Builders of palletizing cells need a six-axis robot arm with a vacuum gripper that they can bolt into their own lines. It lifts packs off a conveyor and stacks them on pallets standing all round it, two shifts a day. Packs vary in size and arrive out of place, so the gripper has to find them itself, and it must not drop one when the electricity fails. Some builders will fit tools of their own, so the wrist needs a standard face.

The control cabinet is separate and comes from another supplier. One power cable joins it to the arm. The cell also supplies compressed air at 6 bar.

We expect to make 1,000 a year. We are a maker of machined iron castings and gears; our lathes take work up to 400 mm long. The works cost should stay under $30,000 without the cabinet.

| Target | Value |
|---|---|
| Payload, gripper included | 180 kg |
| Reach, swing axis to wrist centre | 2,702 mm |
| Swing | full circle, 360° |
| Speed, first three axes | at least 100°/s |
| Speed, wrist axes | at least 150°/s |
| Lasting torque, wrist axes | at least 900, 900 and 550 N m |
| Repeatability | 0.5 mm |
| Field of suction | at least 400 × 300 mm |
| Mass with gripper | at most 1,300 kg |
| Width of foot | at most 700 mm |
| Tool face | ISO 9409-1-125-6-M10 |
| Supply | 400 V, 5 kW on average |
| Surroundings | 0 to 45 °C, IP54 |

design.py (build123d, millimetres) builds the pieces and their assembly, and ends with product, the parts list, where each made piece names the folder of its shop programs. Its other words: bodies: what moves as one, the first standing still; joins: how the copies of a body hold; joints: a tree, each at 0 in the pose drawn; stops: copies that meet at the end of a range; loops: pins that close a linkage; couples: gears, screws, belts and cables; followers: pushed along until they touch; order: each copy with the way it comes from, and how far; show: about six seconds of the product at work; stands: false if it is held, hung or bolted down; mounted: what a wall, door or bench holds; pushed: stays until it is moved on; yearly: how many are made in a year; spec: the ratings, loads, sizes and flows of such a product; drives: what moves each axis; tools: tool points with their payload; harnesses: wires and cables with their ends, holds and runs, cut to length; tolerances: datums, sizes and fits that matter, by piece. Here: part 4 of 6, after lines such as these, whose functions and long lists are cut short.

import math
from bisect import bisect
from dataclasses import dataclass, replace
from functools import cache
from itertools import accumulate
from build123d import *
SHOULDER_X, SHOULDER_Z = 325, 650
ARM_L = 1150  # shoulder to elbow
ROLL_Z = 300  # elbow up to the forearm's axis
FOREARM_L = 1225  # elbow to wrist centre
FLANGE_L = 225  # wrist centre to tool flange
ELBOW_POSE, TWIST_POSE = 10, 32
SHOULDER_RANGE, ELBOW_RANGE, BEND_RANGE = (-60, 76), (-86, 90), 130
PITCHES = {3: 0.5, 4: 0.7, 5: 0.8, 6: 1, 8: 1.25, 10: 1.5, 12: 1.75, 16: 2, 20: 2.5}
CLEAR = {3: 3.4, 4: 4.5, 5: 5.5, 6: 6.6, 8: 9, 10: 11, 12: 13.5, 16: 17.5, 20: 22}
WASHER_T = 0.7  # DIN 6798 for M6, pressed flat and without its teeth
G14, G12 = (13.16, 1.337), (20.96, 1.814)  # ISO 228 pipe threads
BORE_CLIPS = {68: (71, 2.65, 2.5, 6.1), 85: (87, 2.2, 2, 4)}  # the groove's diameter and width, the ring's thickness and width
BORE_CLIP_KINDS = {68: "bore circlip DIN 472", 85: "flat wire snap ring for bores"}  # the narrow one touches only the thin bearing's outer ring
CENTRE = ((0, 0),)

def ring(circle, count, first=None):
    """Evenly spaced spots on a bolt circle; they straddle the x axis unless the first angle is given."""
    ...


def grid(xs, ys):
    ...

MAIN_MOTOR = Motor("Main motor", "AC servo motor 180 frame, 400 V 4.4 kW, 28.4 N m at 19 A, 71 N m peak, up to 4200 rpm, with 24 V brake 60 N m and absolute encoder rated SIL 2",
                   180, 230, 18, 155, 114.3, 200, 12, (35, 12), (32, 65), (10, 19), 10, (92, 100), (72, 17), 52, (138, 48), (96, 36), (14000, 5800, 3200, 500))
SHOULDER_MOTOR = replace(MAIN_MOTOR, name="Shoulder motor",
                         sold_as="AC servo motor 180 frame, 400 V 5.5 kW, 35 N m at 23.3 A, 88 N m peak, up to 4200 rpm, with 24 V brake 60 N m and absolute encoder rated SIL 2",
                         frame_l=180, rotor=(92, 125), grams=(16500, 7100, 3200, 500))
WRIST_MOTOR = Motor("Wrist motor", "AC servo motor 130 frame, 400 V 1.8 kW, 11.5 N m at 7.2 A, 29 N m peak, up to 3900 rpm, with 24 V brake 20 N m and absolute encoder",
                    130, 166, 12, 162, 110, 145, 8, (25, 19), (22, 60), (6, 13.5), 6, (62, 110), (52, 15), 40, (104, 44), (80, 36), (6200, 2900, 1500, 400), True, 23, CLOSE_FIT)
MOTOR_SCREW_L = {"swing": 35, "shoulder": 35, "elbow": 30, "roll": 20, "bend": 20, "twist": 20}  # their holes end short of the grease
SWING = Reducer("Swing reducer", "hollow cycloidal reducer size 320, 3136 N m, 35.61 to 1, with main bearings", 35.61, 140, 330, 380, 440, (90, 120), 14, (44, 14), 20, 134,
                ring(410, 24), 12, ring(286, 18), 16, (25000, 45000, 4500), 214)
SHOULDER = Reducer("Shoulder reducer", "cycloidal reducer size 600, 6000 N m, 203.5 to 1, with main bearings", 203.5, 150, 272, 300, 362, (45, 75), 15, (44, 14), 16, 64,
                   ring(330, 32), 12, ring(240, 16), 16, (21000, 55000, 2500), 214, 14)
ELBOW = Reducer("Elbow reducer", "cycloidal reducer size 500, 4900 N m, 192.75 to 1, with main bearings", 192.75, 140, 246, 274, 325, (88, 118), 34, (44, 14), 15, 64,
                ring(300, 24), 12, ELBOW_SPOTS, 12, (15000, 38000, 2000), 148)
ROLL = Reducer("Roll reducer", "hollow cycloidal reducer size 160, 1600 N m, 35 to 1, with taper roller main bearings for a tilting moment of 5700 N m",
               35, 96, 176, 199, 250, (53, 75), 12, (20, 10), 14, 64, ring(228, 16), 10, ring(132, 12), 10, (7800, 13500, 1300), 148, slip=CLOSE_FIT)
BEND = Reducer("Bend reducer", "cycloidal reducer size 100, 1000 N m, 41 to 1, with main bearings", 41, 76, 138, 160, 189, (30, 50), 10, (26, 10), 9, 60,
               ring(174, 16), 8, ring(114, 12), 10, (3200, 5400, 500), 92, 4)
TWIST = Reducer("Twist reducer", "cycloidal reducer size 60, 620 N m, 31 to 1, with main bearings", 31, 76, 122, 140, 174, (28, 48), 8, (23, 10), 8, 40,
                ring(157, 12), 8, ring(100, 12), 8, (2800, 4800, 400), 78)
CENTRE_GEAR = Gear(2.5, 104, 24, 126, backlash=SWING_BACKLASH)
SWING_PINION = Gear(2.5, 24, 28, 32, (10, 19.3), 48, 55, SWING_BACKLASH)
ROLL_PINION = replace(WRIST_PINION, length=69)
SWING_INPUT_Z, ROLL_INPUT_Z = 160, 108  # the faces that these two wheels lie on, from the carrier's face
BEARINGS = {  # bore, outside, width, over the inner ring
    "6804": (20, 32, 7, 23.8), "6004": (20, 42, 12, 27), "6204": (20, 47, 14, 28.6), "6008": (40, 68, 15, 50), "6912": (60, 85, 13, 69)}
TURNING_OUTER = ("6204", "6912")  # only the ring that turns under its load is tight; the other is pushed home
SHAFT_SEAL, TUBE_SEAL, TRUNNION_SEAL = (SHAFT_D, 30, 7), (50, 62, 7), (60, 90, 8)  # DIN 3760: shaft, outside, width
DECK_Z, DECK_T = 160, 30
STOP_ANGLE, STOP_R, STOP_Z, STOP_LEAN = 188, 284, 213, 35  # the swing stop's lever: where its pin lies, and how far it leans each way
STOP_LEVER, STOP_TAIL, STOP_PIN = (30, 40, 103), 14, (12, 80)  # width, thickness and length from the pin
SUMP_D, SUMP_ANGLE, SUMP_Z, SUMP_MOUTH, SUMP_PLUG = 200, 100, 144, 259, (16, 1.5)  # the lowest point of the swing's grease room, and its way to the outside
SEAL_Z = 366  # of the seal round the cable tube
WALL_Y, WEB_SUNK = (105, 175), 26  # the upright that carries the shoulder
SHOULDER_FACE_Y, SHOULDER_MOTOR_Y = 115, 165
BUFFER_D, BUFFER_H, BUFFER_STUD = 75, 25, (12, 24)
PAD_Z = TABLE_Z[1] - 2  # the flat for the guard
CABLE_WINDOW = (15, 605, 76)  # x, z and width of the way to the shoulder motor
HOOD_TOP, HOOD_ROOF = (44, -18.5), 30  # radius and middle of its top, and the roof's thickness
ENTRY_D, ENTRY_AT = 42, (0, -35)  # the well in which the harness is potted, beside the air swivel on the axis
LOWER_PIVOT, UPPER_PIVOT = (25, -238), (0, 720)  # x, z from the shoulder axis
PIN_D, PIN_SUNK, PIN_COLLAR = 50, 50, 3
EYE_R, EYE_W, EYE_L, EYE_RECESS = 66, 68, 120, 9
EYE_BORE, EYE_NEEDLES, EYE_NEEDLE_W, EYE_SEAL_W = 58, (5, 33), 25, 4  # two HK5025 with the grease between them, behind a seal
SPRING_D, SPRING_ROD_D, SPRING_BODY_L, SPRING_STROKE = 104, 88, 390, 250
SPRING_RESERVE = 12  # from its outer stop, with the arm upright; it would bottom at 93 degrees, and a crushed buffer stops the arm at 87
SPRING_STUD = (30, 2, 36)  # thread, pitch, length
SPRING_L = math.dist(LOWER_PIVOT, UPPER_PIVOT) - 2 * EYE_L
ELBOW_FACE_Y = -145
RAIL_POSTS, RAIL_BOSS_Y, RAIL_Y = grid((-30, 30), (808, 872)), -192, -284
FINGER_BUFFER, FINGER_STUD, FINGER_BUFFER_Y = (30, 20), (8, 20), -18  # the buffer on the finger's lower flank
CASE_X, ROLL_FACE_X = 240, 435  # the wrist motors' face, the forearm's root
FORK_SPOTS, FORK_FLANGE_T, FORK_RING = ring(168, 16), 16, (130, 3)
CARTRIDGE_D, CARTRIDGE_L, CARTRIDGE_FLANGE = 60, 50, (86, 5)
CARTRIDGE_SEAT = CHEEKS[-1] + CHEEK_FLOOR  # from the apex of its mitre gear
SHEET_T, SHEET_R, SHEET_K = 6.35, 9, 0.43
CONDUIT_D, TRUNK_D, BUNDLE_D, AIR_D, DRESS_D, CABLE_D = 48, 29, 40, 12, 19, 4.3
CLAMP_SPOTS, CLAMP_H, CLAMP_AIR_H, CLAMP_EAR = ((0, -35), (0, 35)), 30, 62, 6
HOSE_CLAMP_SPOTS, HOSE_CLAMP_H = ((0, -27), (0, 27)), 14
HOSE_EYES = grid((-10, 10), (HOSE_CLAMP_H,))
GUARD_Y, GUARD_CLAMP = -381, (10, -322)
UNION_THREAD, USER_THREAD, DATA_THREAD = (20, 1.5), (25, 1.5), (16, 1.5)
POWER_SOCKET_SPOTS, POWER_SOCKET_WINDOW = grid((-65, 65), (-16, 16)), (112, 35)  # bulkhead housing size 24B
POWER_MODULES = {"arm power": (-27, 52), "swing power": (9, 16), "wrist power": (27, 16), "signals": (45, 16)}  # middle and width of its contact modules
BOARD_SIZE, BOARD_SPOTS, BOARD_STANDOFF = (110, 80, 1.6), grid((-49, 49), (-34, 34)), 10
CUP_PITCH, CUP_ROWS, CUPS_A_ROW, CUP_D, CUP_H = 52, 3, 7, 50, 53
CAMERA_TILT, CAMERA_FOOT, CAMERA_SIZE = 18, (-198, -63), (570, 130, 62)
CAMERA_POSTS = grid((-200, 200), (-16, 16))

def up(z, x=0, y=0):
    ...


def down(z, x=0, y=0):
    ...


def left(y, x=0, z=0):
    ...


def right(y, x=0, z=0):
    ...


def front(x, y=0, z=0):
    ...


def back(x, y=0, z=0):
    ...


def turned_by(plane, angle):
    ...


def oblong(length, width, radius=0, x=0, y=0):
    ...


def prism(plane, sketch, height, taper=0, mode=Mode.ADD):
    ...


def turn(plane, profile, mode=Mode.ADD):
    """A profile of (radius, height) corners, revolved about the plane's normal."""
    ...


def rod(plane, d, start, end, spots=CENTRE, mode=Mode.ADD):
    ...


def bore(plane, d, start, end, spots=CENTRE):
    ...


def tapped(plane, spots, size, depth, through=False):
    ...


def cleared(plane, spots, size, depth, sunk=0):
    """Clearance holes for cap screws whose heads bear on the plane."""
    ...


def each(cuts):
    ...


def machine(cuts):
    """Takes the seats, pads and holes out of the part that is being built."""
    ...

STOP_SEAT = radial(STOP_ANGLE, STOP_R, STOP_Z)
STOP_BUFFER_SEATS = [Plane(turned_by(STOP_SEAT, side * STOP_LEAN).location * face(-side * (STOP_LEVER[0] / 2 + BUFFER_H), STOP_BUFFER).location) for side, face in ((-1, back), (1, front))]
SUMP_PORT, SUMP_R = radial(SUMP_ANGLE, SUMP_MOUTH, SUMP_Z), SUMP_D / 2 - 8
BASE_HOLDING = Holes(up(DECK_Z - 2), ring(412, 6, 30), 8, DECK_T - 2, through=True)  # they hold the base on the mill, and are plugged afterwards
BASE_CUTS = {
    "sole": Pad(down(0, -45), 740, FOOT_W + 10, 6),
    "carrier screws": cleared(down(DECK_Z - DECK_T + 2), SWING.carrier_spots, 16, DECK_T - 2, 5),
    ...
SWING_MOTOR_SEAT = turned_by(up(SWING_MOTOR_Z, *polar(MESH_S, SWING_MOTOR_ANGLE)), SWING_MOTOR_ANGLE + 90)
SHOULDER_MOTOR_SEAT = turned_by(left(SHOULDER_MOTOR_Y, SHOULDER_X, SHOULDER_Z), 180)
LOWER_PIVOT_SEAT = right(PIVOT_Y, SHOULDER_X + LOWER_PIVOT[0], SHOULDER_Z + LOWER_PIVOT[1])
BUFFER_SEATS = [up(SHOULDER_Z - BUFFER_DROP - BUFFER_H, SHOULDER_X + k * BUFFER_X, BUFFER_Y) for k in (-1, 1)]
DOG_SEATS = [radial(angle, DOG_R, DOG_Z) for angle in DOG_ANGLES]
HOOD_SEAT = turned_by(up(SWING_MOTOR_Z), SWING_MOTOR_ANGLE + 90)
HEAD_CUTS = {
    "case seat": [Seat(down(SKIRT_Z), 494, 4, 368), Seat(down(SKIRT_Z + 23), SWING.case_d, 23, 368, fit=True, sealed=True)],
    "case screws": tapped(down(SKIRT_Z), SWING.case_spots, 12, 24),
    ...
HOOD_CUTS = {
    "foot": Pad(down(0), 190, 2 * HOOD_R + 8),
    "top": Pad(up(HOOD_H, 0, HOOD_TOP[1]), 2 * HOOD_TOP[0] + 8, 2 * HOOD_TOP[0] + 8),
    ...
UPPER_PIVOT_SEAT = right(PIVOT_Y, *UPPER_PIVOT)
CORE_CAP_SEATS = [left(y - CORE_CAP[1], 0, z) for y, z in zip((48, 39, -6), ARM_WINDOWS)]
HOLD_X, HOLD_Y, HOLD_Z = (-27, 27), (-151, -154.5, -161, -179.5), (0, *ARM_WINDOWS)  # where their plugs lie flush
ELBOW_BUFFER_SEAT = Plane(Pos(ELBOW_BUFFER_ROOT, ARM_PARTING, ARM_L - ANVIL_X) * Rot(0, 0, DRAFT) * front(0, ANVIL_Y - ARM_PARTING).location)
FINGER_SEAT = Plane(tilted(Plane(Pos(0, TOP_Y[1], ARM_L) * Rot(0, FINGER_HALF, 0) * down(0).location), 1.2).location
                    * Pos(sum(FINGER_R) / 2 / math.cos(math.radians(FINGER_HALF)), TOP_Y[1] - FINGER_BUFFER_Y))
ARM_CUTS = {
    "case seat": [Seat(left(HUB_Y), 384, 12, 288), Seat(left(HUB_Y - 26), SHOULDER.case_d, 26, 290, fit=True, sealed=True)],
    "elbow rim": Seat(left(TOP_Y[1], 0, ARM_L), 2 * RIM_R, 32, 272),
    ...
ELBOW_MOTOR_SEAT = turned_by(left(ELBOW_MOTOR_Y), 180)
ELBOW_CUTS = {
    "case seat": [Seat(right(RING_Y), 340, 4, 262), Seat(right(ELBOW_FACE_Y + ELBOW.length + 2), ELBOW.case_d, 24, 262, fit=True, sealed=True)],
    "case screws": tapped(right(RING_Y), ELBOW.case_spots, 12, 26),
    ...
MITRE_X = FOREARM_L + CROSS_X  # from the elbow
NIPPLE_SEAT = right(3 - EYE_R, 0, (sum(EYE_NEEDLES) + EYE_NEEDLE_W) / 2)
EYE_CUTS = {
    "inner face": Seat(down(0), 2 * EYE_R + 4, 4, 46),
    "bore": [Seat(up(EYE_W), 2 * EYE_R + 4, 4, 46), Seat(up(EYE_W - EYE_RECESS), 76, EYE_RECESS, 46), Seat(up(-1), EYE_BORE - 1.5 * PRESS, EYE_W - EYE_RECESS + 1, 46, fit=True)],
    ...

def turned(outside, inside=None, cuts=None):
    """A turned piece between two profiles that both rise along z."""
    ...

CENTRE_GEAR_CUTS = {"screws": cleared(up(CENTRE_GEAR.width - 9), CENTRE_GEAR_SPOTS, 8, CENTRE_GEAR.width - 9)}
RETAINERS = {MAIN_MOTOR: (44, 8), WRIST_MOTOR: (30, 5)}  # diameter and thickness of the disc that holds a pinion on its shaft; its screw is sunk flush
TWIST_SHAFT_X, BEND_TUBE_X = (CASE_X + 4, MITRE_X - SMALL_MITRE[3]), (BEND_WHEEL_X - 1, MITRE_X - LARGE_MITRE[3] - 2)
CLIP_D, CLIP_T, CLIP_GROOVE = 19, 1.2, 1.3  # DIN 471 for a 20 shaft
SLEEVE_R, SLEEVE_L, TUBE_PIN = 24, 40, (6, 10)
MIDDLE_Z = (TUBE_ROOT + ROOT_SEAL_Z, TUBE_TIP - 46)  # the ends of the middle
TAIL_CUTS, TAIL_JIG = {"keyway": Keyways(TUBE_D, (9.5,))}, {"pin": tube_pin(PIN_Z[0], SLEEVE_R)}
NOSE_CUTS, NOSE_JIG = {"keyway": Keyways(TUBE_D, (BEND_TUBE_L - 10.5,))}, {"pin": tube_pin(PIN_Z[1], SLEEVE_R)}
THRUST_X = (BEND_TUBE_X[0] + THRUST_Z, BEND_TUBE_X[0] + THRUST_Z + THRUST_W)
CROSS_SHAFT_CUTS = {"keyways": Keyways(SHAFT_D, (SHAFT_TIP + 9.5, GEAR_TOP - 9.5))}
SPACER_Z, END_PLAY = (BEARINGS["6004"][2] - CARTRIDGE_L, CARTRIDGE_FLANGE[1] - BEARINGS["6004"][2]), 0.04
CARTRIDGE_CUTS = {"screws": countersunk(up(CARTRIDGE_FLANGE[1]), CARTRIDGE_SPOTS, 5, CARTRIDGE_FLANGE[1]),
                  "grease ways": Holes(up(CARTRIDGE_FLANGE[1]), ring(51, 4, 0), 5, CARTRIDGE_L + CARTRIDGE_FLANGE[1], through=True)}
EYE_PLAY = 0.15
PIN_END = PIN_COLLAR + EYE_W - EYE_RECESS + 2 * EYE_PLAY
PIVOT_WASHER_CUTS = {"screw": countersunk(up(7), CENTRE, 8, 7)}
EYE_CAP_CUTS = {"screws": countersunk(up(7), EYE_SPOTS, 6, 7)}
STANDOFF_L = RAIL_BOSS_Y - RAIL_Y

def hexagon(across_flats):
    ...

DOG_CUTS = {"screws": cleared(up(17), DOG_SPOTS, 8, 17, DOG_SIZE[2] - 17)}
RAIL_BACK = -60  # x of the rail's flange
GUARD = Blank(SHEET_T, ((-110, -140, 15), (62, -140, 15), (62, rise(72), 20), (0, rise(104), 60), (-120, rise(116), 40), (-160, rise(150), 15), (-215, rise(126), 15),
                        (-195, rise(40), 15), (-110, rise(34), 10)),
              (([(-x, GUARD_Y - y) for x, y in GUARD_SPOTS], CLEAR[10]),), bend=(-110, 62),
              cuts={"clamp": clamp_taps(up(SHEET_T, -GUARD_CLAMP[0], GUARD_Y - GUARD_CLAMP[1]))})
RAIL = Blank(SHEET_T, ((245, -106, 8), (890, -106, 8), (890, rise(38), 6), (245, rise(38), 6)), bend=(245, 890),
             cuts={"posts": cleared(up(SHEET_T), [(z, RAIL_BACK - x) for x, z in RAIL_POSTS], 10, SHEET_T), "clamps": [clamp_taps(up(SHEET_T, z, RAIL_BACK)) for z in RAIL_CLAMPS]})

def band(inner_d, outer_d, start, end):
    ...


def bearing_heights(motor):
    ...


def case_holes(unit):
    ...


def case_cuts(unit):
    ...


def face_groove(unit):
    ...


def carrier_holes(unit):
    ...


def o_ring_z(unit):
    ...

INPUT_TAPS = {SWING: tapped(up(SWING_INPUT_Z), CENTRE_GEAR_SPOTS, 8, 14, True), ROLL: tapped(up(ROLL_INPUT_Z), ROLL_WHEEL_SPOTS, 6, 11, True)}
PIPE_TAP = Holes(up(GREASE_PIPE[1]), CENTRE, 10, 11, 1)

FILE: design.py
def make_gas_spring_cylinder():
    r, end, (stud, _, stud_l) = SPRING_D / 2, SPRING_BODY_L, SPRING_STUD
    floor = end - 34 - SPRING_STROKE
    with BuildPart() as cylinder:
        turn(up(0), [(0, -stud_l), (stud / 2, -stud_l), (stud / 2, 0), (r, 0, 5), (r, end, 3), (SPRING_ROD_D / 2 + 0.05, end), (SPRING_ROD_D / 2 + 0.05, end - 14),
                     (r - 5, end - 14), (r - 5, floor), (r - 9, floor), (r - 9, 16), (0, 16)])
    return cylinder.part


def make_gas_spring_rod():
    r, piston, (stud, _, stud_l) = SPRING_ROD_D / 2, SPRING_BODY_L - 34 - SPRING_RESERVE, SPRING_STUD
    with BuildPart() as plunger:
        turn(up(0), [(r - 7, piston), (SPRING_D / 2 - 5.05, piston), (SPRING_D / 2 - 5.05, piston + 20), (r, piston + 20), (r, SPRING_L, 3), (stud / 2, SPRING_L),
                     (stud / 2, SPRING_L + stud_l), (0, SPRING_L + stud_l), (0, SPRING_L - 16), (r - 7, SPRING_L - 16)])
    return plunger.part


def make_clamp(d, height, spots, air_height=None):
    with BuildPart() as clamp:
        with BuildSketch(front(-14)):
            with Locations((0, height)):
                Circle(d / 2 + 4)
            Rectangle(d + 8, height, align=(Align.CENTER, Align.MIN))
            Rectangle(2 * spots[1][1] + 16, CLAMP_EAR, align=(Align.CENTER, Align.MIN))
            if air_height:
                Rectangle(AIR_D, air_height, align=(Align.CENTER, Align.MIN))
                with Locations((0, air_height)):
                    Circle(AIR_D / 2 + 4)
                    Circle(AIR_D / 2, mode=Mode.SUBTRACT)
            with Locations((0, height)):
                Circle(d / 2, mode=Mode.SUBTRACT)
        extrude(amount=28)
        bore(up(0), CLEAR[6], 0, CLAMP_EAR, spots)
    return clamp.part


def make_hose_clamp():
    with BuildPart() as clamp:
        prism(front(-10, 0, HOSE_CLAMP_H), oblong(43, 2 * HOSE_CLAMP_H, 6), 20)
        prism(up(0), oblong(20, 2 * HOSE_CLAMP_SPOTS[1][1] + 14, 8), CLAMP_EAR)
        bore(front(0), DRESS_D, -10, 10, HOSE_EYES)
        bore(up(0), CLEAR[6], 0, CLAMP_EAR, HOSE_CLAMP_SPOTS)
    return clamp.part


def make_cable_potting():
    return band(BUNDLE_D, ENTRY_D, -HOOD_ROOF, -2)


FEED_THROUGH = (22, 26)  # how far a union or socket stands out before and behind its hexagon's seat


def make_feed_through(thread, across_flats, way_d=0):
    with BuildPart() as fitting:
        rod(up(0), thread[0], -12, 0)
        prism(up(0), hexagon(across_flats), 7)
        rod(up(0), thread[0] - 2, -FEED_THROUGH[1], FEED_THROUGH[0])
        if way_d:
            bore(up(0), way_d, -FEED_THROUGH[1], FEED_THROUGH[0])
    return fitting.part


SWIVEL_STEM, SWIVEL_MOUTH = 12, down(-HOOD_ROOF - 22)


def make_air_swivel_body():
    bore_r = SWIVEL_STEM / 2 + 0.02
    with BuildPart() as body:
        rod(up(0), UNION_THREAD[0], -14, 0)
        prism(up(0), hexagon(22), 16)
        rod(up(0), UNION_THREAD[0] - 2, 0, FEED_THROUGH[0] + 6)
        turn(up(0), [(0, -14), (bore_r, -14), (bore_r, 1.95), (8.02, 1.95), (8.02, 10.05), (4, 10.05), (4, FEED_THROUGH[0] + 6), (0, FEED_THROUGH[0] + 6)], Mode.SUBTRACT)
    return body.part


def make_air_swivel_stem():
    r, mouth = SWIVEL_STEM / 2, SWIVEL_MOUTH.origin.Z
    return turned([(8.5, mouth), (8.5, mouth + 22), (r, mouth + 25), (r, 2), (8, 2), (8, 10)], [(4, mouth), (4, 10)])


def make_power_socket():
    with BuildPart() as socket:
        prism(up(0), oblong(140, 43, 5), 4)
        prism(up(0), oblong(120, 43, 5), 28)
        prism(down(0), oblong(*[size - 1 for size in POWER_SOCKET_WINDOW], 3), 7)
        for x, width in POWER_MODULES.values():
            prism(down(0, x), oblong(width, 30, 1), 12)
        prism(down(28), oblong(*POWER_SOCKET_WINDOW, 3), 14, mode=Mode.SUBTRACT)
        rod(left(0, 0, 16), 7, -27, 27, ((-36, 0), (36, 0)))  # pegs for the hood's levers
        bore(up(0), CLEAR[4], 0, 4, POWER_SOCKET_SPOTS)
    return socket.part


def make_board_standoff():
    with BuildPart() as standoff:
        prism(turned_by(up(0), 30), hexagon(5.5), BOARD_STANDOFF)
        turn(up(0), [(0, -6), (1.2, -6), (1.5, -5.7), (1.5, -0.75), (1.2, -0.75), (1.2, 0), (0, 0)])
        bore(up(BOARD_STANDOFF), 3, -6, 0)
    return standoff.part


# ================================================================ bought: gripper
def make_cup_fitting():
    with BuildPart() as fitting:
        prism(down(0), hexagon(17), 6)
        rod(up(0), G14[0], 0, 9.5)
        chamfer(fitting.edges().group_by(Axis.Z)[-1], 0.6 * G14[1])
        rod(down(0), 11, 0, 14)
        bore(down(0), 6, -10, 14)
    return fitting.part


def make_suction_cup():
    """Bellows of two and a half folds."""
    wall, neck, fold = 2.8, 8.3, (CUP_H - 8) / 2.6
    outside = [(neck, 6), (neck, 14)]
    for z in (14, 14 + fold):
        outside += [(23, z + 0.45 * fold), (23, z + 0.55 * fold), (neck + 6, z + fold)]
    outside.append((CUP_D / 2, 6 + CUP_H))
    return turned([(r, -z) for r, z in outside[::-1]], [(r - wall, -z) for r, z in outside[::-1]])


EJECTOR_PORT = left(26, 0, 14)


def make_ejector():
    with BuildPart() as ejector:
        rod(up(0), 17, -80, 0)
        rod(up(0), G12[0], -14, 0)
        prism(up(0), hexagon(27), 24)
        rod(EJECTOR_PORT, 14, -16, 0)
        bore(up(0), 9, -80, 24)
        bore(EJECTOR_PORT, 5, -26, 0)
    return ejector.part


SWITCH_PORT = left(26, 0, 24)


def make_vacuum_switch():
    with BuildPart() as switch:
        rod(up(0), G14[0], -9, 0)
        prism(up(0), hexagon(19), 7)
        prism(up(7), oblong(30, 40, 4), 34)
        rod(SWITCH_PORT, 8, -8, 0)
    return switch.part


VALVE_SPOTS = grid((0,), (-57, 57))
VALVE_INLET, VALVE_PLUG = right(-48, 0, 70), up(118, 0, 20)
VALVE_OUTLETS = [left(48, x, z) for x, z in ((-9, 42), (0, 58), (9, 42))]


def make_air_valve():
    """A shut-off valve and a solenoid valve on one foot."""
    with BuildPart() as valve:
        prism(up(0), oblong(36, 134, 4), 9)
        prism(up(0), oblong(36, 36, 4, 0, -20), 112)
        prism(up(0), oblong(36, 40, 4, 0, 18), 68)
        rod(VALVE_INLET, 20, -12, 0)
        bore(VALVE_INLET, 8, -30, 0)
        for port in VALVE_OUTLETS:
            rod(port, 13, -12, 0)
            bore(port, 5, -70, 0)
        bore(up(0, 0, -20), 26, 36, 76)
        bore(up(0), CLEAR[8], 0, 9, VALVE_SPOTS)
    return valve.part


def make_air_valve_knob():
    with BuildPart() as knob:
        turn(up(112, 0, -20), [(0, 0), (10, 0), (10, 5), (17, 7), (16, 30, 4), (0, 30)])
    return knob.part


def make_air_valve_coil():
    with BuildPart() as coil:
        prism(up(68), oblong(34, 36, 4, 0, 20), 44)
        rod(VALVE_PLUG, 8, -8, 0)
    return coil.part


CAMERA_TAPS = tapped(down(0), CAMERA_POSTS, 12, 20)
CAMERA_PLUG, CAMERA_DATA = down(-8, -60, 48), down(-8, -25, 48)
CAMERA_END, CAMERA_END_SPOTS = 22, grid((-50, 50), (-18, 18))


def make_camera_body():
    length, height, depth = CAMERA_SIZE
    with BuildPart() as camera:
        prism(front(CAMERA_END - length / 2, 0, depth / 2), oblong(height, depth, 10), length - 2 * CAMERA_END)
        for plug in (CAMERA_PLUG, CAMERA_DATA):
            rod(plug, 12, -9, 0)
        bore(right(-height / 2, 0, depth / 2), 34, -3, 0, grid((-230, 0, 230), (0,)))  # lenses and projector
        machine({"mount": CAMERA_TAPS})
    return camera.part


def make_camera_end():
    with BuildPart() as end:
        prism(up(0), oblong(*CAMERA_SIZE[1:], 10), CAMERA_END)
        fillet(end.edges().group_by(Axis.Z)[-1], 6)
        bore(up(CAMERA_END), 10, -4, 0, CAMERA_END_SPOTS)
    return end.part


def make_camera_screw():
    """The head of a screw that holds the camera's end."""
    with BuildPart() as head:
        turn(up(0), [(0, 0), (4.5, 0), (4.5, 4, 1), (0, 4)])
        prism(down(4), hexagon(3), 2.5, mode=Mode.SUBTRACT)
    return head.part


# ================================================================ pieces
BLUE, BLACK, VIOLET = "#2a52b0 paint", "#1c1d1c paint", "#45457f anodised"
IRON, GEAR_STEEL, SHAFT_STEEL, SHEET_STEEL = "ductile iron", "case-hardening steel 16MnCr5", "alloy steel 42CrMo4", "mild steel S235"
CAST_ALU, ALU, PROFILE_ALU = "aluminium A356", "aluminium 6061-T6", "aluminium 6063-T6"
PIECES, PLACES, BODIES, JOINS, JOINTS, COUPLES = {}, {}, {"base": []}, [], [], []


def xyz(vector):
    return [round(v, 4) for v in vector]


def threads_of(cuts):
    return [{"male": False, "d": cut.d, "pitch": cut.pitch, "from": xyz(mouth.position), "to": xyz(floor.position)}
            for cut in each(cuts or {}) if getattr(cut, "pitch", 0) for mouth, floor in zip(cut.places(), cut.places(-cut.depth))]


def stud(d, pitch, start, end):
    return [{"male": True, "d": d, "pitch": pitch, "from": [0, 0, start], "to": [0, 0, end]}]


def made(material, finish, *names):
    for name in names:
        PIECES[name] = {"folder": name.lower().replace(" ", "_"), "material": material, "finish": finish}


def bought(name, sold_as, material, finish, grams, threads=None, **more):
    PIECES[name] = {"bought": sold_as, "material": material, "finish": finish, "grams": grams, **({"threads": threads} if threads else {}), **more}


made("cast iron", BLUE, "Base")
made(IRON, BLUE, "Turning head", "Lower arm", "Elbow housing", "Forearm", "Wrist fork", "Balancer eye")
made(CAST_ALU, BLUE, "Wrist housing", "Wrist cover")
made(CAST_ALU, "grey paint", "Cable hood")
made(GEAR_STEEL, "bright steel", "Centre gear", "Swing pinion", "Wrist pinion", "Twist pinion", "Roll pinion", "Roll wheel", "Bend wheel", "Twist wheel",
     "Transfer gear", "Idler gear", "Pivot pin")
made(SHAFT_STEEL, "bright steel", "Cross shaft", "Idler pin", "Bend tube", "Bend tube tail", "Bend tube nose", "Bearing spacer")
made("hardened shaft steel", "bright steel", "Twist shaft")
made("steel C45", "blackened steel", "Bearing cartridge", "Pivot retainer", "Cable tube")
made("steel C45", "nickel", "Tool flange")
made(SHEET_STEEL, BLACK, "Conduit guard", "Conduit rail", "Cable plate")
made("steel DC01", "bright steel", "Cartridge shim")
made("steel C45", "zinc steel", "Stop lever")
made(SHEET_STEEL, "zinc steel", "Union bracket")
made(SHEET_STEEL, BLUE, "Connector plate")
made("steel C45", "brass", "Swing dog")  # yellow-passivated zinc
made("free-cutting steel 11SMnPb30", "zinc steel", "Standoff", "Swing pinion retainer", "Wrist pinion retainer")
made(ALU, BLUE, "Eye cap", "Cable horn")
made(ALU, "aluminium", "Gripper post", "Mount plate", "Camera gusset", "Camera bar")
made(ALU, "#1c1d1c anodised", "Gripper adapter")
made(ALU, VIOLET, "End cap", "Gusset bar")
made(PROFILE_ALU, "aluminium", "Suction profile")
made(PROFILE_ALU, "#3c3e40 anodised", "Gripper beam")
made("rubber NBR", "black rubber", "Cap gasket", "Cover gasket", "Plate gasket")
made("FR4", "green", "Encoder board")
PIECES["Standoff"]["threads"] = stud(12, PITCHES[12], -4, -16)
PIECES["Rail standoff"] = PIECES["Standoff"] | {"finish": "black zinc steel"}
PIECES["Lower arm"]["threads"] = threads_of({"rail": ARM_CUTS["rail studs"]})

for motor in (MAIN_MOTOR, SHOULDER_MOTOR, WRIST_MOTOR):
    for part, grams in zip(("stator", "rotor", "brake", "encoder"), motor.grams):
        bought(f"{motor.name} {part}", motor.sold_as, "steel", "bright steel" if part == "rotor" else BLACK, grams,
               threads_of({"end": tapped(down(-motor.shaft[1]), CENTRE, motor.end_screw, 24)}) if part == "rotor" else None)
    bought(f"{motor.name} bearing", motor.sold_as, "bearing steel", "ground steel", round(motor.bearing[0] ** 2 / 19))
    bought(f"{motor.name} shaft seal", motor.sold_as, "rubber FKM", "black rubber", 15)
    PIECES[f"Motor O-ring {motor.o_ring}"] = {"bought": f"ORING {motor.o_ring}x2"}
REDUCERS = (SWING, SHOULDER, ELBOW, ROLL, BEND, TWIST)
for unit in REDUCERS:
    bought(f"{unit.name} case", unit.sold_as, "steel", BLUE, unit.grams[0], threads_of(case_cuts(unit)))
    bought(f"{unit.name} carrier", unit.sold_as, "steel", "blackened steel", unit.grams[1], threads_of({"screws": carrier_holes(unit)}))
    bought(f"{unit.name} input", unit.sold_as, "steel", "bright steel", unit.grams[2], threads_of({"screws": INPUT_TAPS.get(unit, [])}))
    bought(f"{unit.name} main bearing", unit.sold_as, "bearing steel", "ground steel", round(unit.carrier_d * unit.bearing ** 2 / 55, -1))
    bought(f"{unit.name} lip seal", unit.sold_as, "rubber NBR", "black rubber", round(unit.carrier_d / 5))
    PIECES[f"{unit.name} O-ring"] = {"bought": f"ORING {unit.case_d - 5}x3"}
    PIECES[f"Carrier O-ring {unit.face_ring}"] = {"bought": f"ORING {unit.face_ring}x2"}
PIECES["Fork O-ring"] = {"bought": "ORING {}x{}".format(*FORK_RING)}
PIECES["Trunnion O-ring"] = {"bought": f"ORING {CARTRIDGE_D - 1}x2"}
for number, play, grams in (("6008", "", 190), ("6912", " C3", 190)):
    for part in ("inner", "outer"):
        bought(f"Bearing {number} {part} ring", "deep groove ball bearing {}-2RS{}, {} x {} x {}".format(number, play, *BEARINGS[number]), "bearing steel", "ground steel", grams / 2)
PIECES |= {f"Bearing {number} {part} ring": {"bought": f"BEARING {number}"} for number in ("6804", "6004", "6204") for part in ("inner", "outer")}
PIECES["Tool dowel"] = {"bought": "ISO2338 10x24"}
PIECES["Stop pin"] = {"bought": "ISO2338 {}x{}".format(*STOP_PIN)}
PIECES["Tube pin"] = {"bought": "ISO2338 {}x{}".format(*TUBE_PIN)}
bought("Earth lock washer", "serrated lock washer DIN 6798 A 6.4 x 11 x 0.7", "spring steel", "zinc steel", 0.3)
bought("Shaft needle bearing", "drawn cup needle bearing HK2016, 20 x 26 x 16", "bearing steel", "bright steel", 19)
bought("Eye needle bearing", "drawn cup needle bearing HK5025, 50 x 58 x 25", "bearing steel", "bright steel", 90)
bought("Eye seal", "sealing ring for needle bearings G 50 x 58 x 4, nbr", "rubber NBR", "black rubber", 4.5)
bought("Grease nipple", "grease nipple M6, DIN 71412 A, straight", "zinc steel", "zinc steel", 3.1, stud(6, 1, 0, -5.5))
bought("Grease pipe", "grease extension M10x1, male and female, 14 across flats, 90 long", "mild steel", "zinc steel", 97, stud(10, 1, 0, -8) + threads_of({"plug": PIPE_TAP}))
bought("Shaft shim", "shim ring 20 x 28 x 1, steel, DIN 988", "steel", "bright steel", 2.4)
bought("Tube shim", "shim ring 40 x 50 x 1, steel, DIN 988", "steel", "bright steel", 5.5)
bought("Thrust ring", "support ring 28 x 40 x 2, hardened and ground, DIN 988", "spring steel", "bright steel", 10)
bought("Small mitre gear", "hardened and ground mitre gear, module 2.5, 22 teeth, bore 20 with keyway", "steel", "bright steel", 130)
bought("Large mitre gear", "hardened and ground mitre gear, module 3, 32 teeth, bore 20 with keyway", "steel", "bright steel", 800)
bought("Tube mitre gear", "hardened and ground mitre gear, module 3, 32 teeth, bore 40 with keyway", "steel", "bright steel", 640)
bought("Parallel key", "parallel key DIN6885 A 6 x 6 x 16, steel C45", "steel C45", "bright steel", 4.2)
bought("Slot nut", "T-slot nut for profile, slot 8, M8, slide-in, steel", "mild steel", "zinc steel", 12.6, threads_of({"screw": tapped(up(1.2), CENTRE, 8, 7.6)}))
bought("Shaft circlip", "shaft circlip DIN 471 20 x 1.2, groove 19 x 1.3", "spring steel", "blackened spring steel", 1.3, flexible=True)
bought("Tube circlip", "shaft circlip DIN 471 40 x 1.75, groove 37.5 x 1.85", "spring steel", "blackened spring steel", 6, flexible=True)
for d, grams in zip(BORE_CLIPS, (19, 15)):
    bought(f"Bore circlip {d}", "{0} {1} x {4}, groove {2} x {3}".format(BORE_CLIP_KINDS[d], d, *BORE_CLIPS[d]), "spring steel", "blackened spring steel", grams, flexible=True)
for name, sizes, kind, grams in (("Twist shaft seal", SHAFT_SEAL, "A", 10), ("Bend tube seal", TUBE_SEAL, "A", 14), ("Trunnion seal", TRUNNION_SEAL, "AS with dust lip", 48)):
    bought(name, "rotary shaft seal {} x {} x {}, type {}, nbr".format(*sizes, kind), "rubber NBR", "black rubber", grams)
bought("Cable tube seal", "rotary shaft seal 100 x 120 x 12, type A, nbr", "rubber", "black rubber", 95)
bought("Core hole cap", "push-in sealing cap 85 x 24, nbr", "rubber NBR", BLUE, 42)
bought("Hole plug", "push-in blanking plug 8 x 8, nbr", "rubber NBR", BLUE, 0.5)
bought("Window grommet", "cable grommet, bore 64, for a 76 hole in an 18 wall, nbr", "rubber NBR", "black rubber", 48)
bought("Grease plug", "screw plug DIN908 M10x1, steel, hexagon socket 5", "mild steel S235", "zinc steel", 7.3, stud(10, 1, 0, -8))
bought("Taper plug", "taper screw plug DIN906 M10x1, steel, hexagon socket 5", "mild steel S235", "zinc steel", 4, stud(10, 1, 0, -8))
bought("Sump plug", "taper screw plug DIN906 M16x1.5, steel, hexagon socket 8", "mild steel S235", "zinc steel", 13, stud(*SUMP_PLUG, 0, -10))
bought("Cap plug", "screw plug DIN908 G1/2, steel, hexagon socket 10", "mild steel S235", "zinc steel", 45, stud(*G12, 0, -14))
for name, sizes, (d, length), grams in (("Buffer", (BUFFER_D, BUFFER_H), BUFFER_STUD, (125, 105)), ("Finger buffer", FINGER_BUFFER, FINGER_STUD, (24, 13))):
    sold_as = "solid polyurethane stop buffer {} x {}, 92 Shore A, with stud M{} x {}".format(*sizes, d, length)
    bought(f"{name} stud", sold_as, "steel", "zinc steel", grams[0], stud(d, PITCHES[d], 0, -length))
    bought(f"{name} pad", sold_as, "polyurethane rubber", "black rubber", grams[1])
GAS_SPRING = f"nitrogen gas spring {SPRING_D}/{SPRING_ROD_D}, stroke {SPRING_STROKE}, 25 kN, M30 x 2 studs"
bought("Gas spring cylinder", GAS_SPRING, "steel", BLUE, 8500, stud(*SPRING_STUD[:2], 0, -SPRING_STUD[2]))
bought("Gas spring rod", GAS_SPRING, "steel", BLUE, 6000, stud(*SPRING_STUD[:2], SPRING_L, SPRING_L + SPRING_STUD[2]))
bought("Conduit clamp", f"hinged conduit clamp {CONDUIT_D} mm with a {AIR_D} mm hose eye", "aluminium", "aluminium", 110)
bought("Trunk clamp", f"hinged cable clamp {TRUNK_D} mm with a {AIR_D} mm hose eye", "aluminium", "aluminium", 110)
bought("Cable potting", "two-part polyurethane potting compound for cables, 60 Shore A", "polyurethane rubber", "black rubber", 18)
SWIVEL = "rotary union for compressed air on two ball bearings, push-in for 12 x 8 mm tube at both ends, M20 x 1.5, 10 bar"
bought("Air swivel body", SWIVEL, "brass", "nickel", 70, stud(*UNION_THREAD, 0, -14))
bought("Air swivel stem", SWIVEL, "brass", "nickel", 60)
bought("Hose clamp", f"hinged twin conduit clamp 2 x {DRESS_D} mm", "PA6", "black plastic", 20)
bought("Air union", "bulkhead push-in union for 12 x 8 mm tube, M20 x 1.5, 10 bar", "brass", "nickel", 60, stud(*UNION_THREAD, 0, -12))
bought("User socket", "M23 feed-through socket, 26 pins, 60 V 2 A, M25 x 1.5", "brass", "nickel", 90, stud(*USER_THREAD, 0, -12))
bought("Data socket", "M12 D-coded Ethernet feed-through, Cat5e, screened, M16 x 1.5", "brass", "nickel", 40, stud(*DATA_THREAD, 0, -12))
bought("Power socket", "heavy-duty modular bulkhead socket size 24B with its seal and PE: three modules of 2 x 70 A, one of 3 x 40 A and 4 x 10 A, one of 20 x 16 A, all 500 V, "
       "and a screened module of 20 signal contacts", "aluminium", "grey paint", 380)
bought("Board standoff", "male-female hexagon standoff M3 x 10 + 6, 5.5 across flats, brass", "brass", "brass", 2.23,
       stud(3, 0.5, -0.75, -6) + threads_of({"screw": tapped(up(BOARD_STANDOFF), CENTRE, 3, 6)}))
CUP = "bellows suction cup 50 mm, 2.5 folds, silicone, G1/4 male with a flow valve that shuts an uncovered cup, 66 N"
bought("Cup fitting", CUP, "brass", "nickel", 23.3, stud(*G14, 0, 9.5))
bought("Suction cup", CUP, "silicone rubber", "#24402a rubber", 17.5)
bought("Ejector", "multi-stage vacuum ejector cartridge G1/2, 6 bar, 320 l/min, -0.75 bar", "aluminium", "aluminium", 70, stud(*G12, 0, -14))
bought("Vacuum switch", "vacuum switch G1/4, 24 V, PNP, M8 plug", "PBT", "dark grey plastic", 60, stud(*G14, 0, -9))
AIR_VALVE = "air valve unit: hand shut-off and 3/2 solenoid valve 24 V 3 W, open at rest, three 8 mm outlets"
bought("Air valve", AIR_VALVE, "aluminium", "aluminium", 420)
bought("Air valve knob", AIR_VALVE, "ABS", "#c03a3a plastic", 15)
bought("Air valve coil", AIR_VALVE, "PBT", "black plastic", 110)
CAMERA = "3D camera with projector, 24 V 20 W, M12 plugs for supply and Ethernet"
bought("Camera body", CAMERA, "aluminium", BLACK, 2400, threads_of({"mount": CAMERA_TAPS}))
bought("Camera end", CAMERA, "aluminium", VIOLET, 200)
bought("Camera end screw", CAMERA, "stainless steel 304", "bright steel", 2)


# ================================================================ placing, in the order of assembly
SHOULDER_AT = Pos(SHOULDER_X, 0, SHOULDER_Z)
ELBOW_AT = SHOULDER_AT * Pos(0, 0, ARM_L) * Rot(0, -ELBOW_POSE, 0)
FORK_AT = ELBOW_AT * Pos(FOREARM_L, 0, ROLL_Z)
WRIST_AT = FORK_AT * Rot(0, ELBOW_POSE, 0)
TOOL_AT = WRIST_AT * Pos(0, 0, -FLANGE_L) * Rot(0, 0, TWIST_POSE)
HOME, FLIP = Location(), Rot(180, 0, 0)


def along_forearm(x):
    return ELBOW_AT * front(x, 0, ROLL_Z).location


def normal(place):
    return Plane(place).z_dir


def place_of(copy):
    piece, _, number = copy.rpartition("-")
    return PLACES[piece][int(number) - 1]


def one(piece, body, place, pressed=None):
    """Places a copy on a body and gives its name; pressed: the copy that it is pressed into or onto."""
    PLACES.setdefault(piece, []).append(place)
    name = f"{piece}-{len(PLACES[piece])}"
    BODIES.setdefault(body, []).append(name)
    if pressed:
        JOINS.append([name, pressed, "press"])
    return name


def put(*copies, way=None, travel=150):
    """A step of the order: the copies come from the side that the place's z points to."""
    return {"put": list(copies), **({"from": xyz(normal(way)), "travel": travel} if way is not None else {})}


def fit(piece, body, *places, way=None, travel=150, pressed=None):
    return put(*[one(piece, body, place, pressed) for place in places], way=places[0] if way is None else way, travel=travel)


def sideways(step, aside, travel=None):
    """The step, with its copies brought in from the side before they go home."""
    return {"put": step["put"], "path": [xyz(Vector(*step["from"]) * (travel or step["travel"])), xyz(aside)]}


def from_all_round(step, axis):
    """A step for each copy, brought in toward the axis of that place."""
    spokes = [Plane(axis).to_local_coords(place_of(copy).position) for copy in step["put"]]
    return [sideways(step | {"put": [copy]}, ((axis * Pos(v.X, v.Y, 0)).position - axis.position).normalized() * 150) for copy, v in zip(step["put"], spokes)]


def screws(size, length, body, at, holes, lift=0, head="cap"):
    """A screw in each hole; lift: how far above the holes' plane the heads bear."""
    # Every screw, stud, plug and fitting but the earth screw goes in with thread-locking sealant, and cartridges, eye caps and hood with liquid gasket; no join names these
    piece = f"{'Cap' if head == 'cap' else 'Countersunk'} screw M{size}x{length}"
    PIECES[piece] = {"bought": f"{'ISO4762' if head == 'cap' else 'ISO10642'} M{size}x{length}"}
    return fit(piece, body, *[at * place for place in holes.places(lift)], travel=length + (holes.sink[1] if holes.sink else 0) + 2)


def group(name, *steps):
    """Builds these steps aside, and gives the name by which the order puts them."""
    ORDER.append({"group": name, "steps": list(steps)})
    return f"@{name}"


def hinge(name, on, place, moves=None, **more):
    JOINTS.append({"name": name, "type": "hinge", "on": on, "moves": moves or name, "at": xyz(place.position), "axis": xyz(normal(place)), **more})


def axis_of(joint):
    return Vector(*next(j["axis"] for j in JOINTS if j["name"] == joint))


def geared(follows, drive, ratio, follower, driver):
    """Two gears in outside mesh; the axes of mitre gears point away from their apex."""
    sense = 1 if axis_of(follows).dot(axis_of(drive)) < -0.5 else -1
    COUPLES.append({"follows": follows, "drive": drive, "ratio": sense * ratio, "between": [follower, driver]})


def dragged(joint, by, stand_in):
    """A shaft in a differential turns by the sum of two shares. This gives the hinge of the share that the other axis adds."""
    own = next(j for j in JOINTS if j["name"] == joint)
    share = f"{joint}, {by} share"
    JOINTS.insert(JOINTS.index(own), own | {"name": share, "moves": share})
    carrier = [copy for copy in BODIES[own["on"]] if copy.startswith(stand_in)][-1]
    BODIES[own["on"]].remove(carrier)
    own["on"], BODIES[share] = share, [carrier]
    return share


def in_mesh(mate, mate_teeth, place, teeth):
    """The place, turned until a gap of its gear meets a tooth of the mate."""
    def bearing(of, toward):
        spot = (of.inverse() * toward * Pos(0, 0, 1)).position
        return math.degrees(math.atan2(spot.Y, spot.X))

    sense = -1 if normal(mate).dot(normal(place)) < -0.5 else 1
    return place * Rot(0, 0, bearing(place, mate) + 180 / teeth + sense * bearing(mate, place) * mate_teeth / teeth)


def input_at(place, clocked):
    """Where the input of a reducer at that place lies, with its keyway toward the x of the other."""
    return Plane(place.position, Plane(clocked).x_dir, normal(place)).location


def reducer(unit, place, case_body, carrier_body, input_body=None, carrier_turn=0, input_place=None):
    """The steps that lay out a reducer and give it its O-rings."""
    parts = [one(f"{unit.name} case", case_body, place), one(f"{unit.name} carrier", carrier_body, place * Rot(0, 0, carrier_turn)),
             one(f"{unit.name} main bearing", case_body, place * Pos(0, 0, unit.cheeks[0])),
             one(f"{unit.name} main bearing", case_body, place * Pos(0, 0, unit.length - unit.cheeks[1]) * FLIP),
             one(f"{unit.name} lip seal", case_body, place * Pos(0, 0, unit.proud))]
    if input_body:
        parts.append(one(f"{unit.name} input", input_body, place if input_place is None else input_at(place, input_place)))
    return [put(*parts), fit(f"{unit.name} O-ring", case_body, place * Pos(0, 0, o_ring_z(unit)), travel=90),
            fit(f"Carrier O-ring {unit.face_ring}", carrier_body, place * face_groove(unit).middle, travel=50)]


def reduces(unit, joint, follows, moved):
    """moved: the part that the joint moves. The input turns with the carrier and against the case, and once less where the carrier bears its motor."""
    sense = round(axis_of(follows).dot(axis_of(joint))) * (1 if moved == "carrier" else -1)
    other, ratio = ("case", unit.ratio - 1) if unit in (SHOULDER, BEND) else ("carrier", unit.ratio)
    COUPLES.append({"follows": follows, "drive": joint, "ratio": sense * ratio, "between": [f"{unit.name} input-1", f"{unit.name} {other}-1"], "unit": True})


def servo(axis, motor, body, place, rotor_place=None, pinion=None):
    """The steps that fit a motor; pinion: its piece, gear, and whether the teeth lie next to the motor."""
    rotor, rotor_place = f"{axis} rotor", place if rotor_place is None else rotor_place
    fixed = [one(f"{motor.name} {part}", body, place) for part in ("stator", "brake", "encoder")]
    inner = [one(f"{motor.name} bearing", body, place * Pos(0, 0, z)) for z in bearing_heights(motor)] + [one(f"{motor.name} shaft seal", body, place * Pos(0, 0, 3) * FLIP)]
    MOTORS[axis] = (motor, place, fixed, one(f"{motor.name} rotor", rotor, rotor_place))
    hinge(rotor, body, place)
    steps = [put(*fixed, *inner, MOTORS[axis][3]), fit(f"Motor O-ring {motor.o_ring}", body, place * Pos(0, 0, 0.75) * FLIP, travel=80)]
    if pinion:
        piece, gear, teeth_first = pinion
        shoulder = rotor_place * FLIP * Pos(0, 0, motor.collar[1])
        end = shoulder * Pos(0, 0, gear.length)
        steps += [fit(piece, rotor, shoulder if teeth_first else end * FLIP, way=end),
                  fit("Swing pinion retainer" if motor is MAIN_MOTOR else "Wrist pinion retainer", rotor, end),
                  screws(motor.end_screw, 50 if gear is ROLL_PINION else 25, rotor, end, cleared(up(RETAINERS[motor][1]), CENTRE, motor.end_screw, 0), head="sunk")]
    return [put(group(f"{axis} motor", *steps), way=place, travel=300),
            screws(motor.screw, MOTOR_SCREW_L[axis], body, place, cleared(up(motor.flange_t), ring(motor.circle, 4), motor.screw, 0))]


def bearing(number, place, shaft_body, housing_body, tight_with):
    shaft, housing = (None, tight_with) if number in TURNING_OUTER else (tight_with, None)
    return put(one(f"Bearing {number} inner ring", shaft_body, place, shaft), one(f"Bearing {number} outer ring", housing_body, place, housing), way=place)


def bore_clip(body, at, groove, travel=50):
    return fit(f"Bore circlip {groove.bore}", body, at * groove.plane.offset(-BORE_CLIPS[groove.bore][2]).location, travel=travel)


def next_copy(piece):
    return f"{piece}-{len(PLACES.get(piece, [])) + 1}"


def cartridge(name, body, seat, shaft_place, mitre, drives=None):
    """A cartridge with its bearings, shaft and keys, built aside and set on its shim; perhaps with a small mitre gear, and with the input of the reducer (unit, place) that it drives."""
    shaft = one("Cross shaft", name, shaft_place)
    hinge(name, body, seat)
    steps = [put(shaft), bearing("6004", seat * Pos(0, 0, -CARTRIDGE_L), name, body, shaft), fit("Bearing spacer", name, seat * Pos(0, 0, SPACER_Z[0])),
             fit("Bearing cartridge", body, seat), bearing("6004", seat * Pos(0, 0, SPACER_Z[1]), name, body, shaft),
             fit("Parallel key", name, *[shaft_place * key for key in CROSS_SHAFT_CUTS["keyways"].places()], travel=40, pressed=shaft)]
    if mitre:
        steps.append(fit("Small mitre gear", name, shaft_place * Pos(0, 0, -CARTRIDGE_SEAT), way=seat * FLIP, pressed=shaft))
    if drives:
        unit, place = drives
        steps.append(fit(f"{unit.name} input", name, input_at(place, shaft_place), way=seat if mitre else seat * FLIP, pressed=shaft))
    return [fit("Cartridge shim", body, seat), put(group(name, *steps), way=seat), screws(5, 12, body, seat, CARTRIDGE_CUTS["screws"], head="sunk")]


def plugs(body, at, ports):
    return [fit("Grease plug", body, at * port.plane.location, travel=30) for port in ports if port.pitch]


def buffer(body, place, name="Buffer"):
    return put(one(f"{name} stud", body, place), one(f"{name} pad", body, place), way=place, travel=40)


def clamp(name, body, at, taps, piece="Conduit clamp", length=12):
    CLAMPS[name] = next_copy(piece)
    return [fit(piece, body, at * taps.plane.location, travel=20), screws(6, length, body, at, taps, CLAMP_EAR)]


ORDER, MOTORS, CLAMPS, MAIN = [], {}, {}, []
# The bare robot's ranges, held by the controller; with this gripper it also shuns the poses in which the camera meets the forearm, or the cups the head.
# Swing, shoulder and elbow meet hard stops a few degrees beyond them.
hinge("swing", "base", HOME, "head", range=[-180, 180])
hinge("shoulder", "head", SHOULDER_AT * left(0).location, "lower arm", range=list(SHOULDER_RANGE))
hinge("elbow", "lower arm", ELBOW_AT * right(0).location, "upper arm", range=[a - ELBOW_POSE for a in ELBOW_RANGE])
hinge("roll", "upper arm", along_forearm(ROLL_FACE_X), "forearm", range=[-360, 360])
hinge("bend", "forearm", FORK_AT * right(0).location, "wrist", range=[90 + ELBOW_POSE - BEND_RANGE, 90 + ELBOW_POSE + BEND_RANGE])
hinge("twist", "wrist", TOOL_AT, "flange", range=[-360 - TWIST_POSE, 360 - TWIST_POSE])

# ---------------------------------------------------------------- axis 1: base, swing reducer, turning head
at = Pos(0, 0, DECK_Z)
centre_gear = at * Pos(0, 0, SWING_INPUT_Z)
swing_unit = group("swing unit", *reducer(SWING, at, "head", "base", "swing input"),
                   fit("Centre gear", "swing input", centre_gear), screws(8, 25, "swing input", centre_gear, CENTRE_GEAR_CUTS["screws"]),
                   fit("Turning head", "head", HOME), screws(12, 50, "head", at, case_holes(SWING)),
                   *[step for seat in DOG_SEATS for step in (fit("Swing dog", "head", seat.location), screws(8, 30, "head", seat.location, DOG_CUTS["screws"]))])
hinge("swing input", "head", at)
reduces(SWING, "swing", "swing input", "case")
seat = SWING_MOTOR_SEAT.location
lever = STOP_SEAT.location * Rot(0, 0, -STOP_LEAN)
hinge("swing stop", "base", lever, range=[0, 2 * STOP_LEAN])

MAIN += [put(one("Base", "base", HOME)), fit("Cable tube", "base", HOME, travel=200, pressed="Base-1"), fit("Hole plug", "base", *BASE_HOLDING.places(), pressed="Base-1"),
         fit("Sump plug", "base", SUMP_PORT.location), *[buffer("base", place.location) for place in STOP_BUFFER_SEATS],
         fit("Stop lever", "swing stop", lever, way=HOME), fit("Stop pin", "base", STOP_SEAT.offset(-STOP_PIN[1] / 2).location, pressed="Base-1"),
         put(swing_unit, way=HOME, travel=300),
         screws(16, 55, "base", HOME, BASE_CUTS["carrier screws"]), *clamp("base", "base", HOME, BASE_CUTS["clamp screws"], "Trunk clamp", 16),
         fit("Earth lock washer", "base", BASE_CUTS["earth screw"].plane.location, travel=20), screws(6, 10, "base", HOME, BASE_CUTS["earth screw"], WASHER_T),
         fit("Cable tube seal", "head", Pos(0, 0, SEAL_Z + 12) * FLIP, way=HOME, pressed="Turning head-1"), *plugs("head", HOME, HEAD_CUTS["swing grease"] + HEAD_CUTS["shoulder grease"]),
         *servo("swing", MAIN_MOTOR, "head", seat, in_mesh(centre_gear, CENTRE_GEAR.teeth, seat, SWING_PINION.teeth), ("Swing pinion", SWING_PINION, False)),
         *[buffer("head", seat.location) for seat in BUFFER_SEATS], fit("Window grommet", "head", left(sum(WALL_Y) / 2, *CABLE_WINDOW[:2]).location)]
geared("swing rotor", "swing input", CENTRE_GEAR.teeth / SWING_PINION.teeth, "Swing pinion-1", "Centre gear-1")
hood, guard = HOOD_SEAT.location, Pos(0, GUARD_Y, PAD_Z) * Rot(0, 0, 180)
swivel = hood * HOOD_CUTS["air swivel"].places()[0]
MAIN += [put(group("hood", put(one("Cable hood", "head", hood)), put(one("Air swivel body", "head", swivel), one("Air swivel stem", "base", swivel), way=swivel, travel=60),
                   put(one("Cable potting", "head", hood * HOOD_CUTS["well"].places()[0])) | {"in_place": "poured"}), way=hood),  # the harness is potted in at the bench
         screws(8, 25, "head", hood, HOOD_CUTS["foot screws"]),
         *clamp("rear", "head", HOME, HEAD_CUTS["clamp screws"], length=16),
         fit("Conduit guard", "head", guard), screws(10, 20, "head", HOME, HEAD_CUTS["guard screws"], SHEET_T), *clamp("guard", "head", guard, GUARD.cuts["clamp"])]
JOINS.append(["Cable potting-1", "Cable hood-1", "glue"])

# ---------------------------------------------------------------- axis 2: shoulder reducer, lower arm
at = SHOULDER_AT * right(SHOULDER_FACE_Y).location
pipe = at * case_cuts(SHOULDER)["port"][0].places()[0]
MAIN += [put(group("shoulder unit", *reducer(SHOULDER, at, "lower arm", "head", "shoulder rotor", input_place=SHOULDER_MOTOR_SEAT.location),
                   fit("Grease pipe", "lower arm", pipe, travel=20), *plugs("lower arm", pipe, [PIPE_TAP])), way=at, travel=400),
         screws(16, 55, "head", HOME, HEAD_CUTS["carrier screws"]), *servo("shoulder", SHOULDER_MOTOR, "head", SHOULDER_MOTOR_SEAT.location),
         fit("Lower arm", "lower arm", SHOULDER_AT, way=at, travel=190), screws(12, 120, "lower arm", SHOULDER_AT, ARM_CUTS["case screws"]),
         *plugs("lower arm", SHOULDER_AT, ARM_CUTS["elbow grease"]), buffer("lower arm", SHOULDER_AT * ELBOW_BUFFER_SEAT.location),
         buffer("lower arm", SHOULDER_AT * FINGER_SEAT.location, "Finger buffer"),
         fit("Core hole cap", "lower arm", *[SHOULDER_AT * seat.location for seat in CORE_CAP_SEATS], travel=40, pressed="Lower arm-1"),
         fit("Hole plug", "lower arm", *[SHOULDER_AT * right(y, x, z).location for x in HOLD_X for y, z in zip(HOLD_Y, HOLD_Z)], travel=20, pressed="Lower arm-1")]
reduces(SHOULDER, "shoulder", "shoulder rotor", "case")

# ---------------------------------------------------------------- balancer
pivots = {"balancer cylinder": LOWER_PIVOT_SEAT.location, "balancer rod": SHOULDER_AT * UPPER_PIVOT_SEAT.location}
slant = math.degrees(math.atan2(UPPER_PIVOT[1] - LOWER_PIVOT[1], UPPER_PIVOT[0] - LOWER_PIVOT[0]))
eyes = {body: pivot * Pos(0, 0, PIN_COLLAR + EYE_PLAY) * Rot(0, 0, slant + 180 * k) for k, (body, pivot) in enumerate(pivots.items())}
spring = eyes["balancer cylinder"] * EYE_CUTS["stud"].plane.location
steps = [put(one("Gas spring cylinder", "balancer cylinder", spring), one("Gas spring rod", "balancer rod", spring))]
for k, (body, eye) in enumerate(eyes.items(), 1):
    steps += [fit("Balancer eye", body, eye, way=eye * back(0).location), *[fit("Eye needle bearing", body, eye * Pos(0, 0, z), pressed=f"Balancer eye-{k}") for z in EYE_NEEDLES],
              fit("Eye seal", body, eye * Pos(0, 0, EYE_SEAL_W + 0.5) * FLIP, travel=20, pressed=f"Balancer eye-{k}"),  # its lip looks out, and lets spent grease pass
              fit("Grease nipple", body, eye * NIPPLE_SEAT.location, travel=20)]
MAIN += [fit("Pivot pin", body, pivot, pressed=casting) for body, casting, pivot in zip(("head", "lower arm"), ("Turning head-1", "Lower arm-1"), pivots.values())]
MAIN.append(put(group("balancer", *steps), way=at, travel=100))  # fitted empty, and charged afterwards
for link, (body, pivot) in zip(("head", "lower arm"), pivots.items()):
    end, cap = pivot * Pos(0, 0, PIN_END), eyes[body] * Pos(0, 0, EYE_W)
    MAIN += [fit("Pivot retainer", link, end), screws(8, 20, link, end, PIVOT_WASHER_CUTS["screw"], head="sunk"),
             fit("Eye cap", body, cap), screws(6, 16, body, cap, EYE_CAP_CUTS["screws"], head="sunk")]
hinge("balancer swing", "head", pivots["balancer cylinder"], "balancer cylinder")
JOINTS.append({"name": "balancer stroke", "type": "slide", "on": "balancer cylinder", "moves": "balancer rod", "at": xyz(spring.position), "axis": xyz(normal(spring)),
               "range": [SPRING_RESERVE - SPRING_STROKE, SPRING_RESERVE]})
LOOPS = [{"between": ["balancer rod", "lower arm"], "at": xyz(pivots["balancer rod"].position), "axis": [0, 1, 0]}]
rail = SHOULDER_AT * Plane((RAIL_BACK, RAIL_Y, 0), (0, 0, 1), (0, -1, 0)).location
MAIN += [fit("Rail standoff", "lower arm", *[SHOULDER_AT * place for place in ARM_CUTS["rail studs"].places()]), fit("Conduit rail", "lower arm", rail),
         screws(10, 20, "lower arm", SHOULDER_AT, ARM_CUTS["rail studs"], STANDOFF_L + SHEET_T),
         *[step for name, taps in zip(("low", "high"), RAIL.cuts["clamps"]) for step in clamp(name, "lower arm", rail, taps)]]

# ---------------------------------------------------------------- axis 3: elbow reducer and housing
at = ELBOW_AT * left(ELBOW_FACE_Y).location
elbow_seat = ELBOW_AT * ELBOW_MOTOR_SEAT.location
elbow_unit = group("elbow unit", *reducer(ELBOW, at, "upper arm", "lower arm", "elbow rotor", 180 + ELBOW_POSE, elbow_seat),
                   fit("Elbow housing", "upper arm", ELBOW_AT, way=at), screws(12, 40, "upper arm", at, case_holes(ELBOW)),
                   *plugs("upper arm", ELBOW_AT, ELBOW_CUTS["grease"] + ELBOW_CUTS["elbow grease"]))
MAIN += [put(elbow_unit, way=at, travel=200), screws(12, 55, "lower arm", SHOULDER_AT, ARM_CUTS["carrier screws"]), *servo("elbow", MAIN_MOTOR, "upper arm", elbow_seat)]
reduces(ELBOW, "elbow", "elbow rotor", "case")

# ---------------------------------------------------------------- axis 4: forearm with its long shafts and the roll reducer
root = along_forearm(ROLL_FACE_X)
at, tube, shaft, apex = root * FLIP, along_forearm(BEND_TUBE_X[0]), along_forearm(TWIST_SHAFT_X[0]), along_forearm(MITRE_X) * FLIP
roll_wheel = at * Pos(0, 0, ROLL_INPUT_Z)
wheel_key, mitre_key = (tube * cuts["keyway"].places()[0] for cuts in (TAIL_CUTS, NOSE_CUTS))
shaft_unit = group(
    "shaft unit", put(one("Twist shaft", "twist shaft", shaft)), fit("Shaft circlip", "twist shaft", along_forearm(THRUST_X[0] - CLIP_T)),
    bearing("6804", along_forearm(THRUST_X[0]), "twist shaft", "bend tube", None), fit("Shaft circlip", "twist shaft", along_forearm(THRUST_X[1])))
tail_unit = group(  # the lips of the two shaft seals look to the grease at the tube's ends; a thin sleeve leads them over the shaft's grooves
    "tail unit", put(one("Bend tube tail", "bend tube", tube)),
    fit("Twist shaft seal", "bend tube", tube * Pos(0, 0, MIDDLE_Z[0] - 1) * FLIP, way=root, pressed="Bend tube tail-1"),
    fit("Bend tube", "bend tube", tube, pressed="Bend tube tail-1"),
    fit("Tube pin", "bend tube", tube * TAIL_JIG["pin"].places(-TUBE_PIN[1] - 0.2)[0], travel=20, pressed="Bend tube tail-1"))
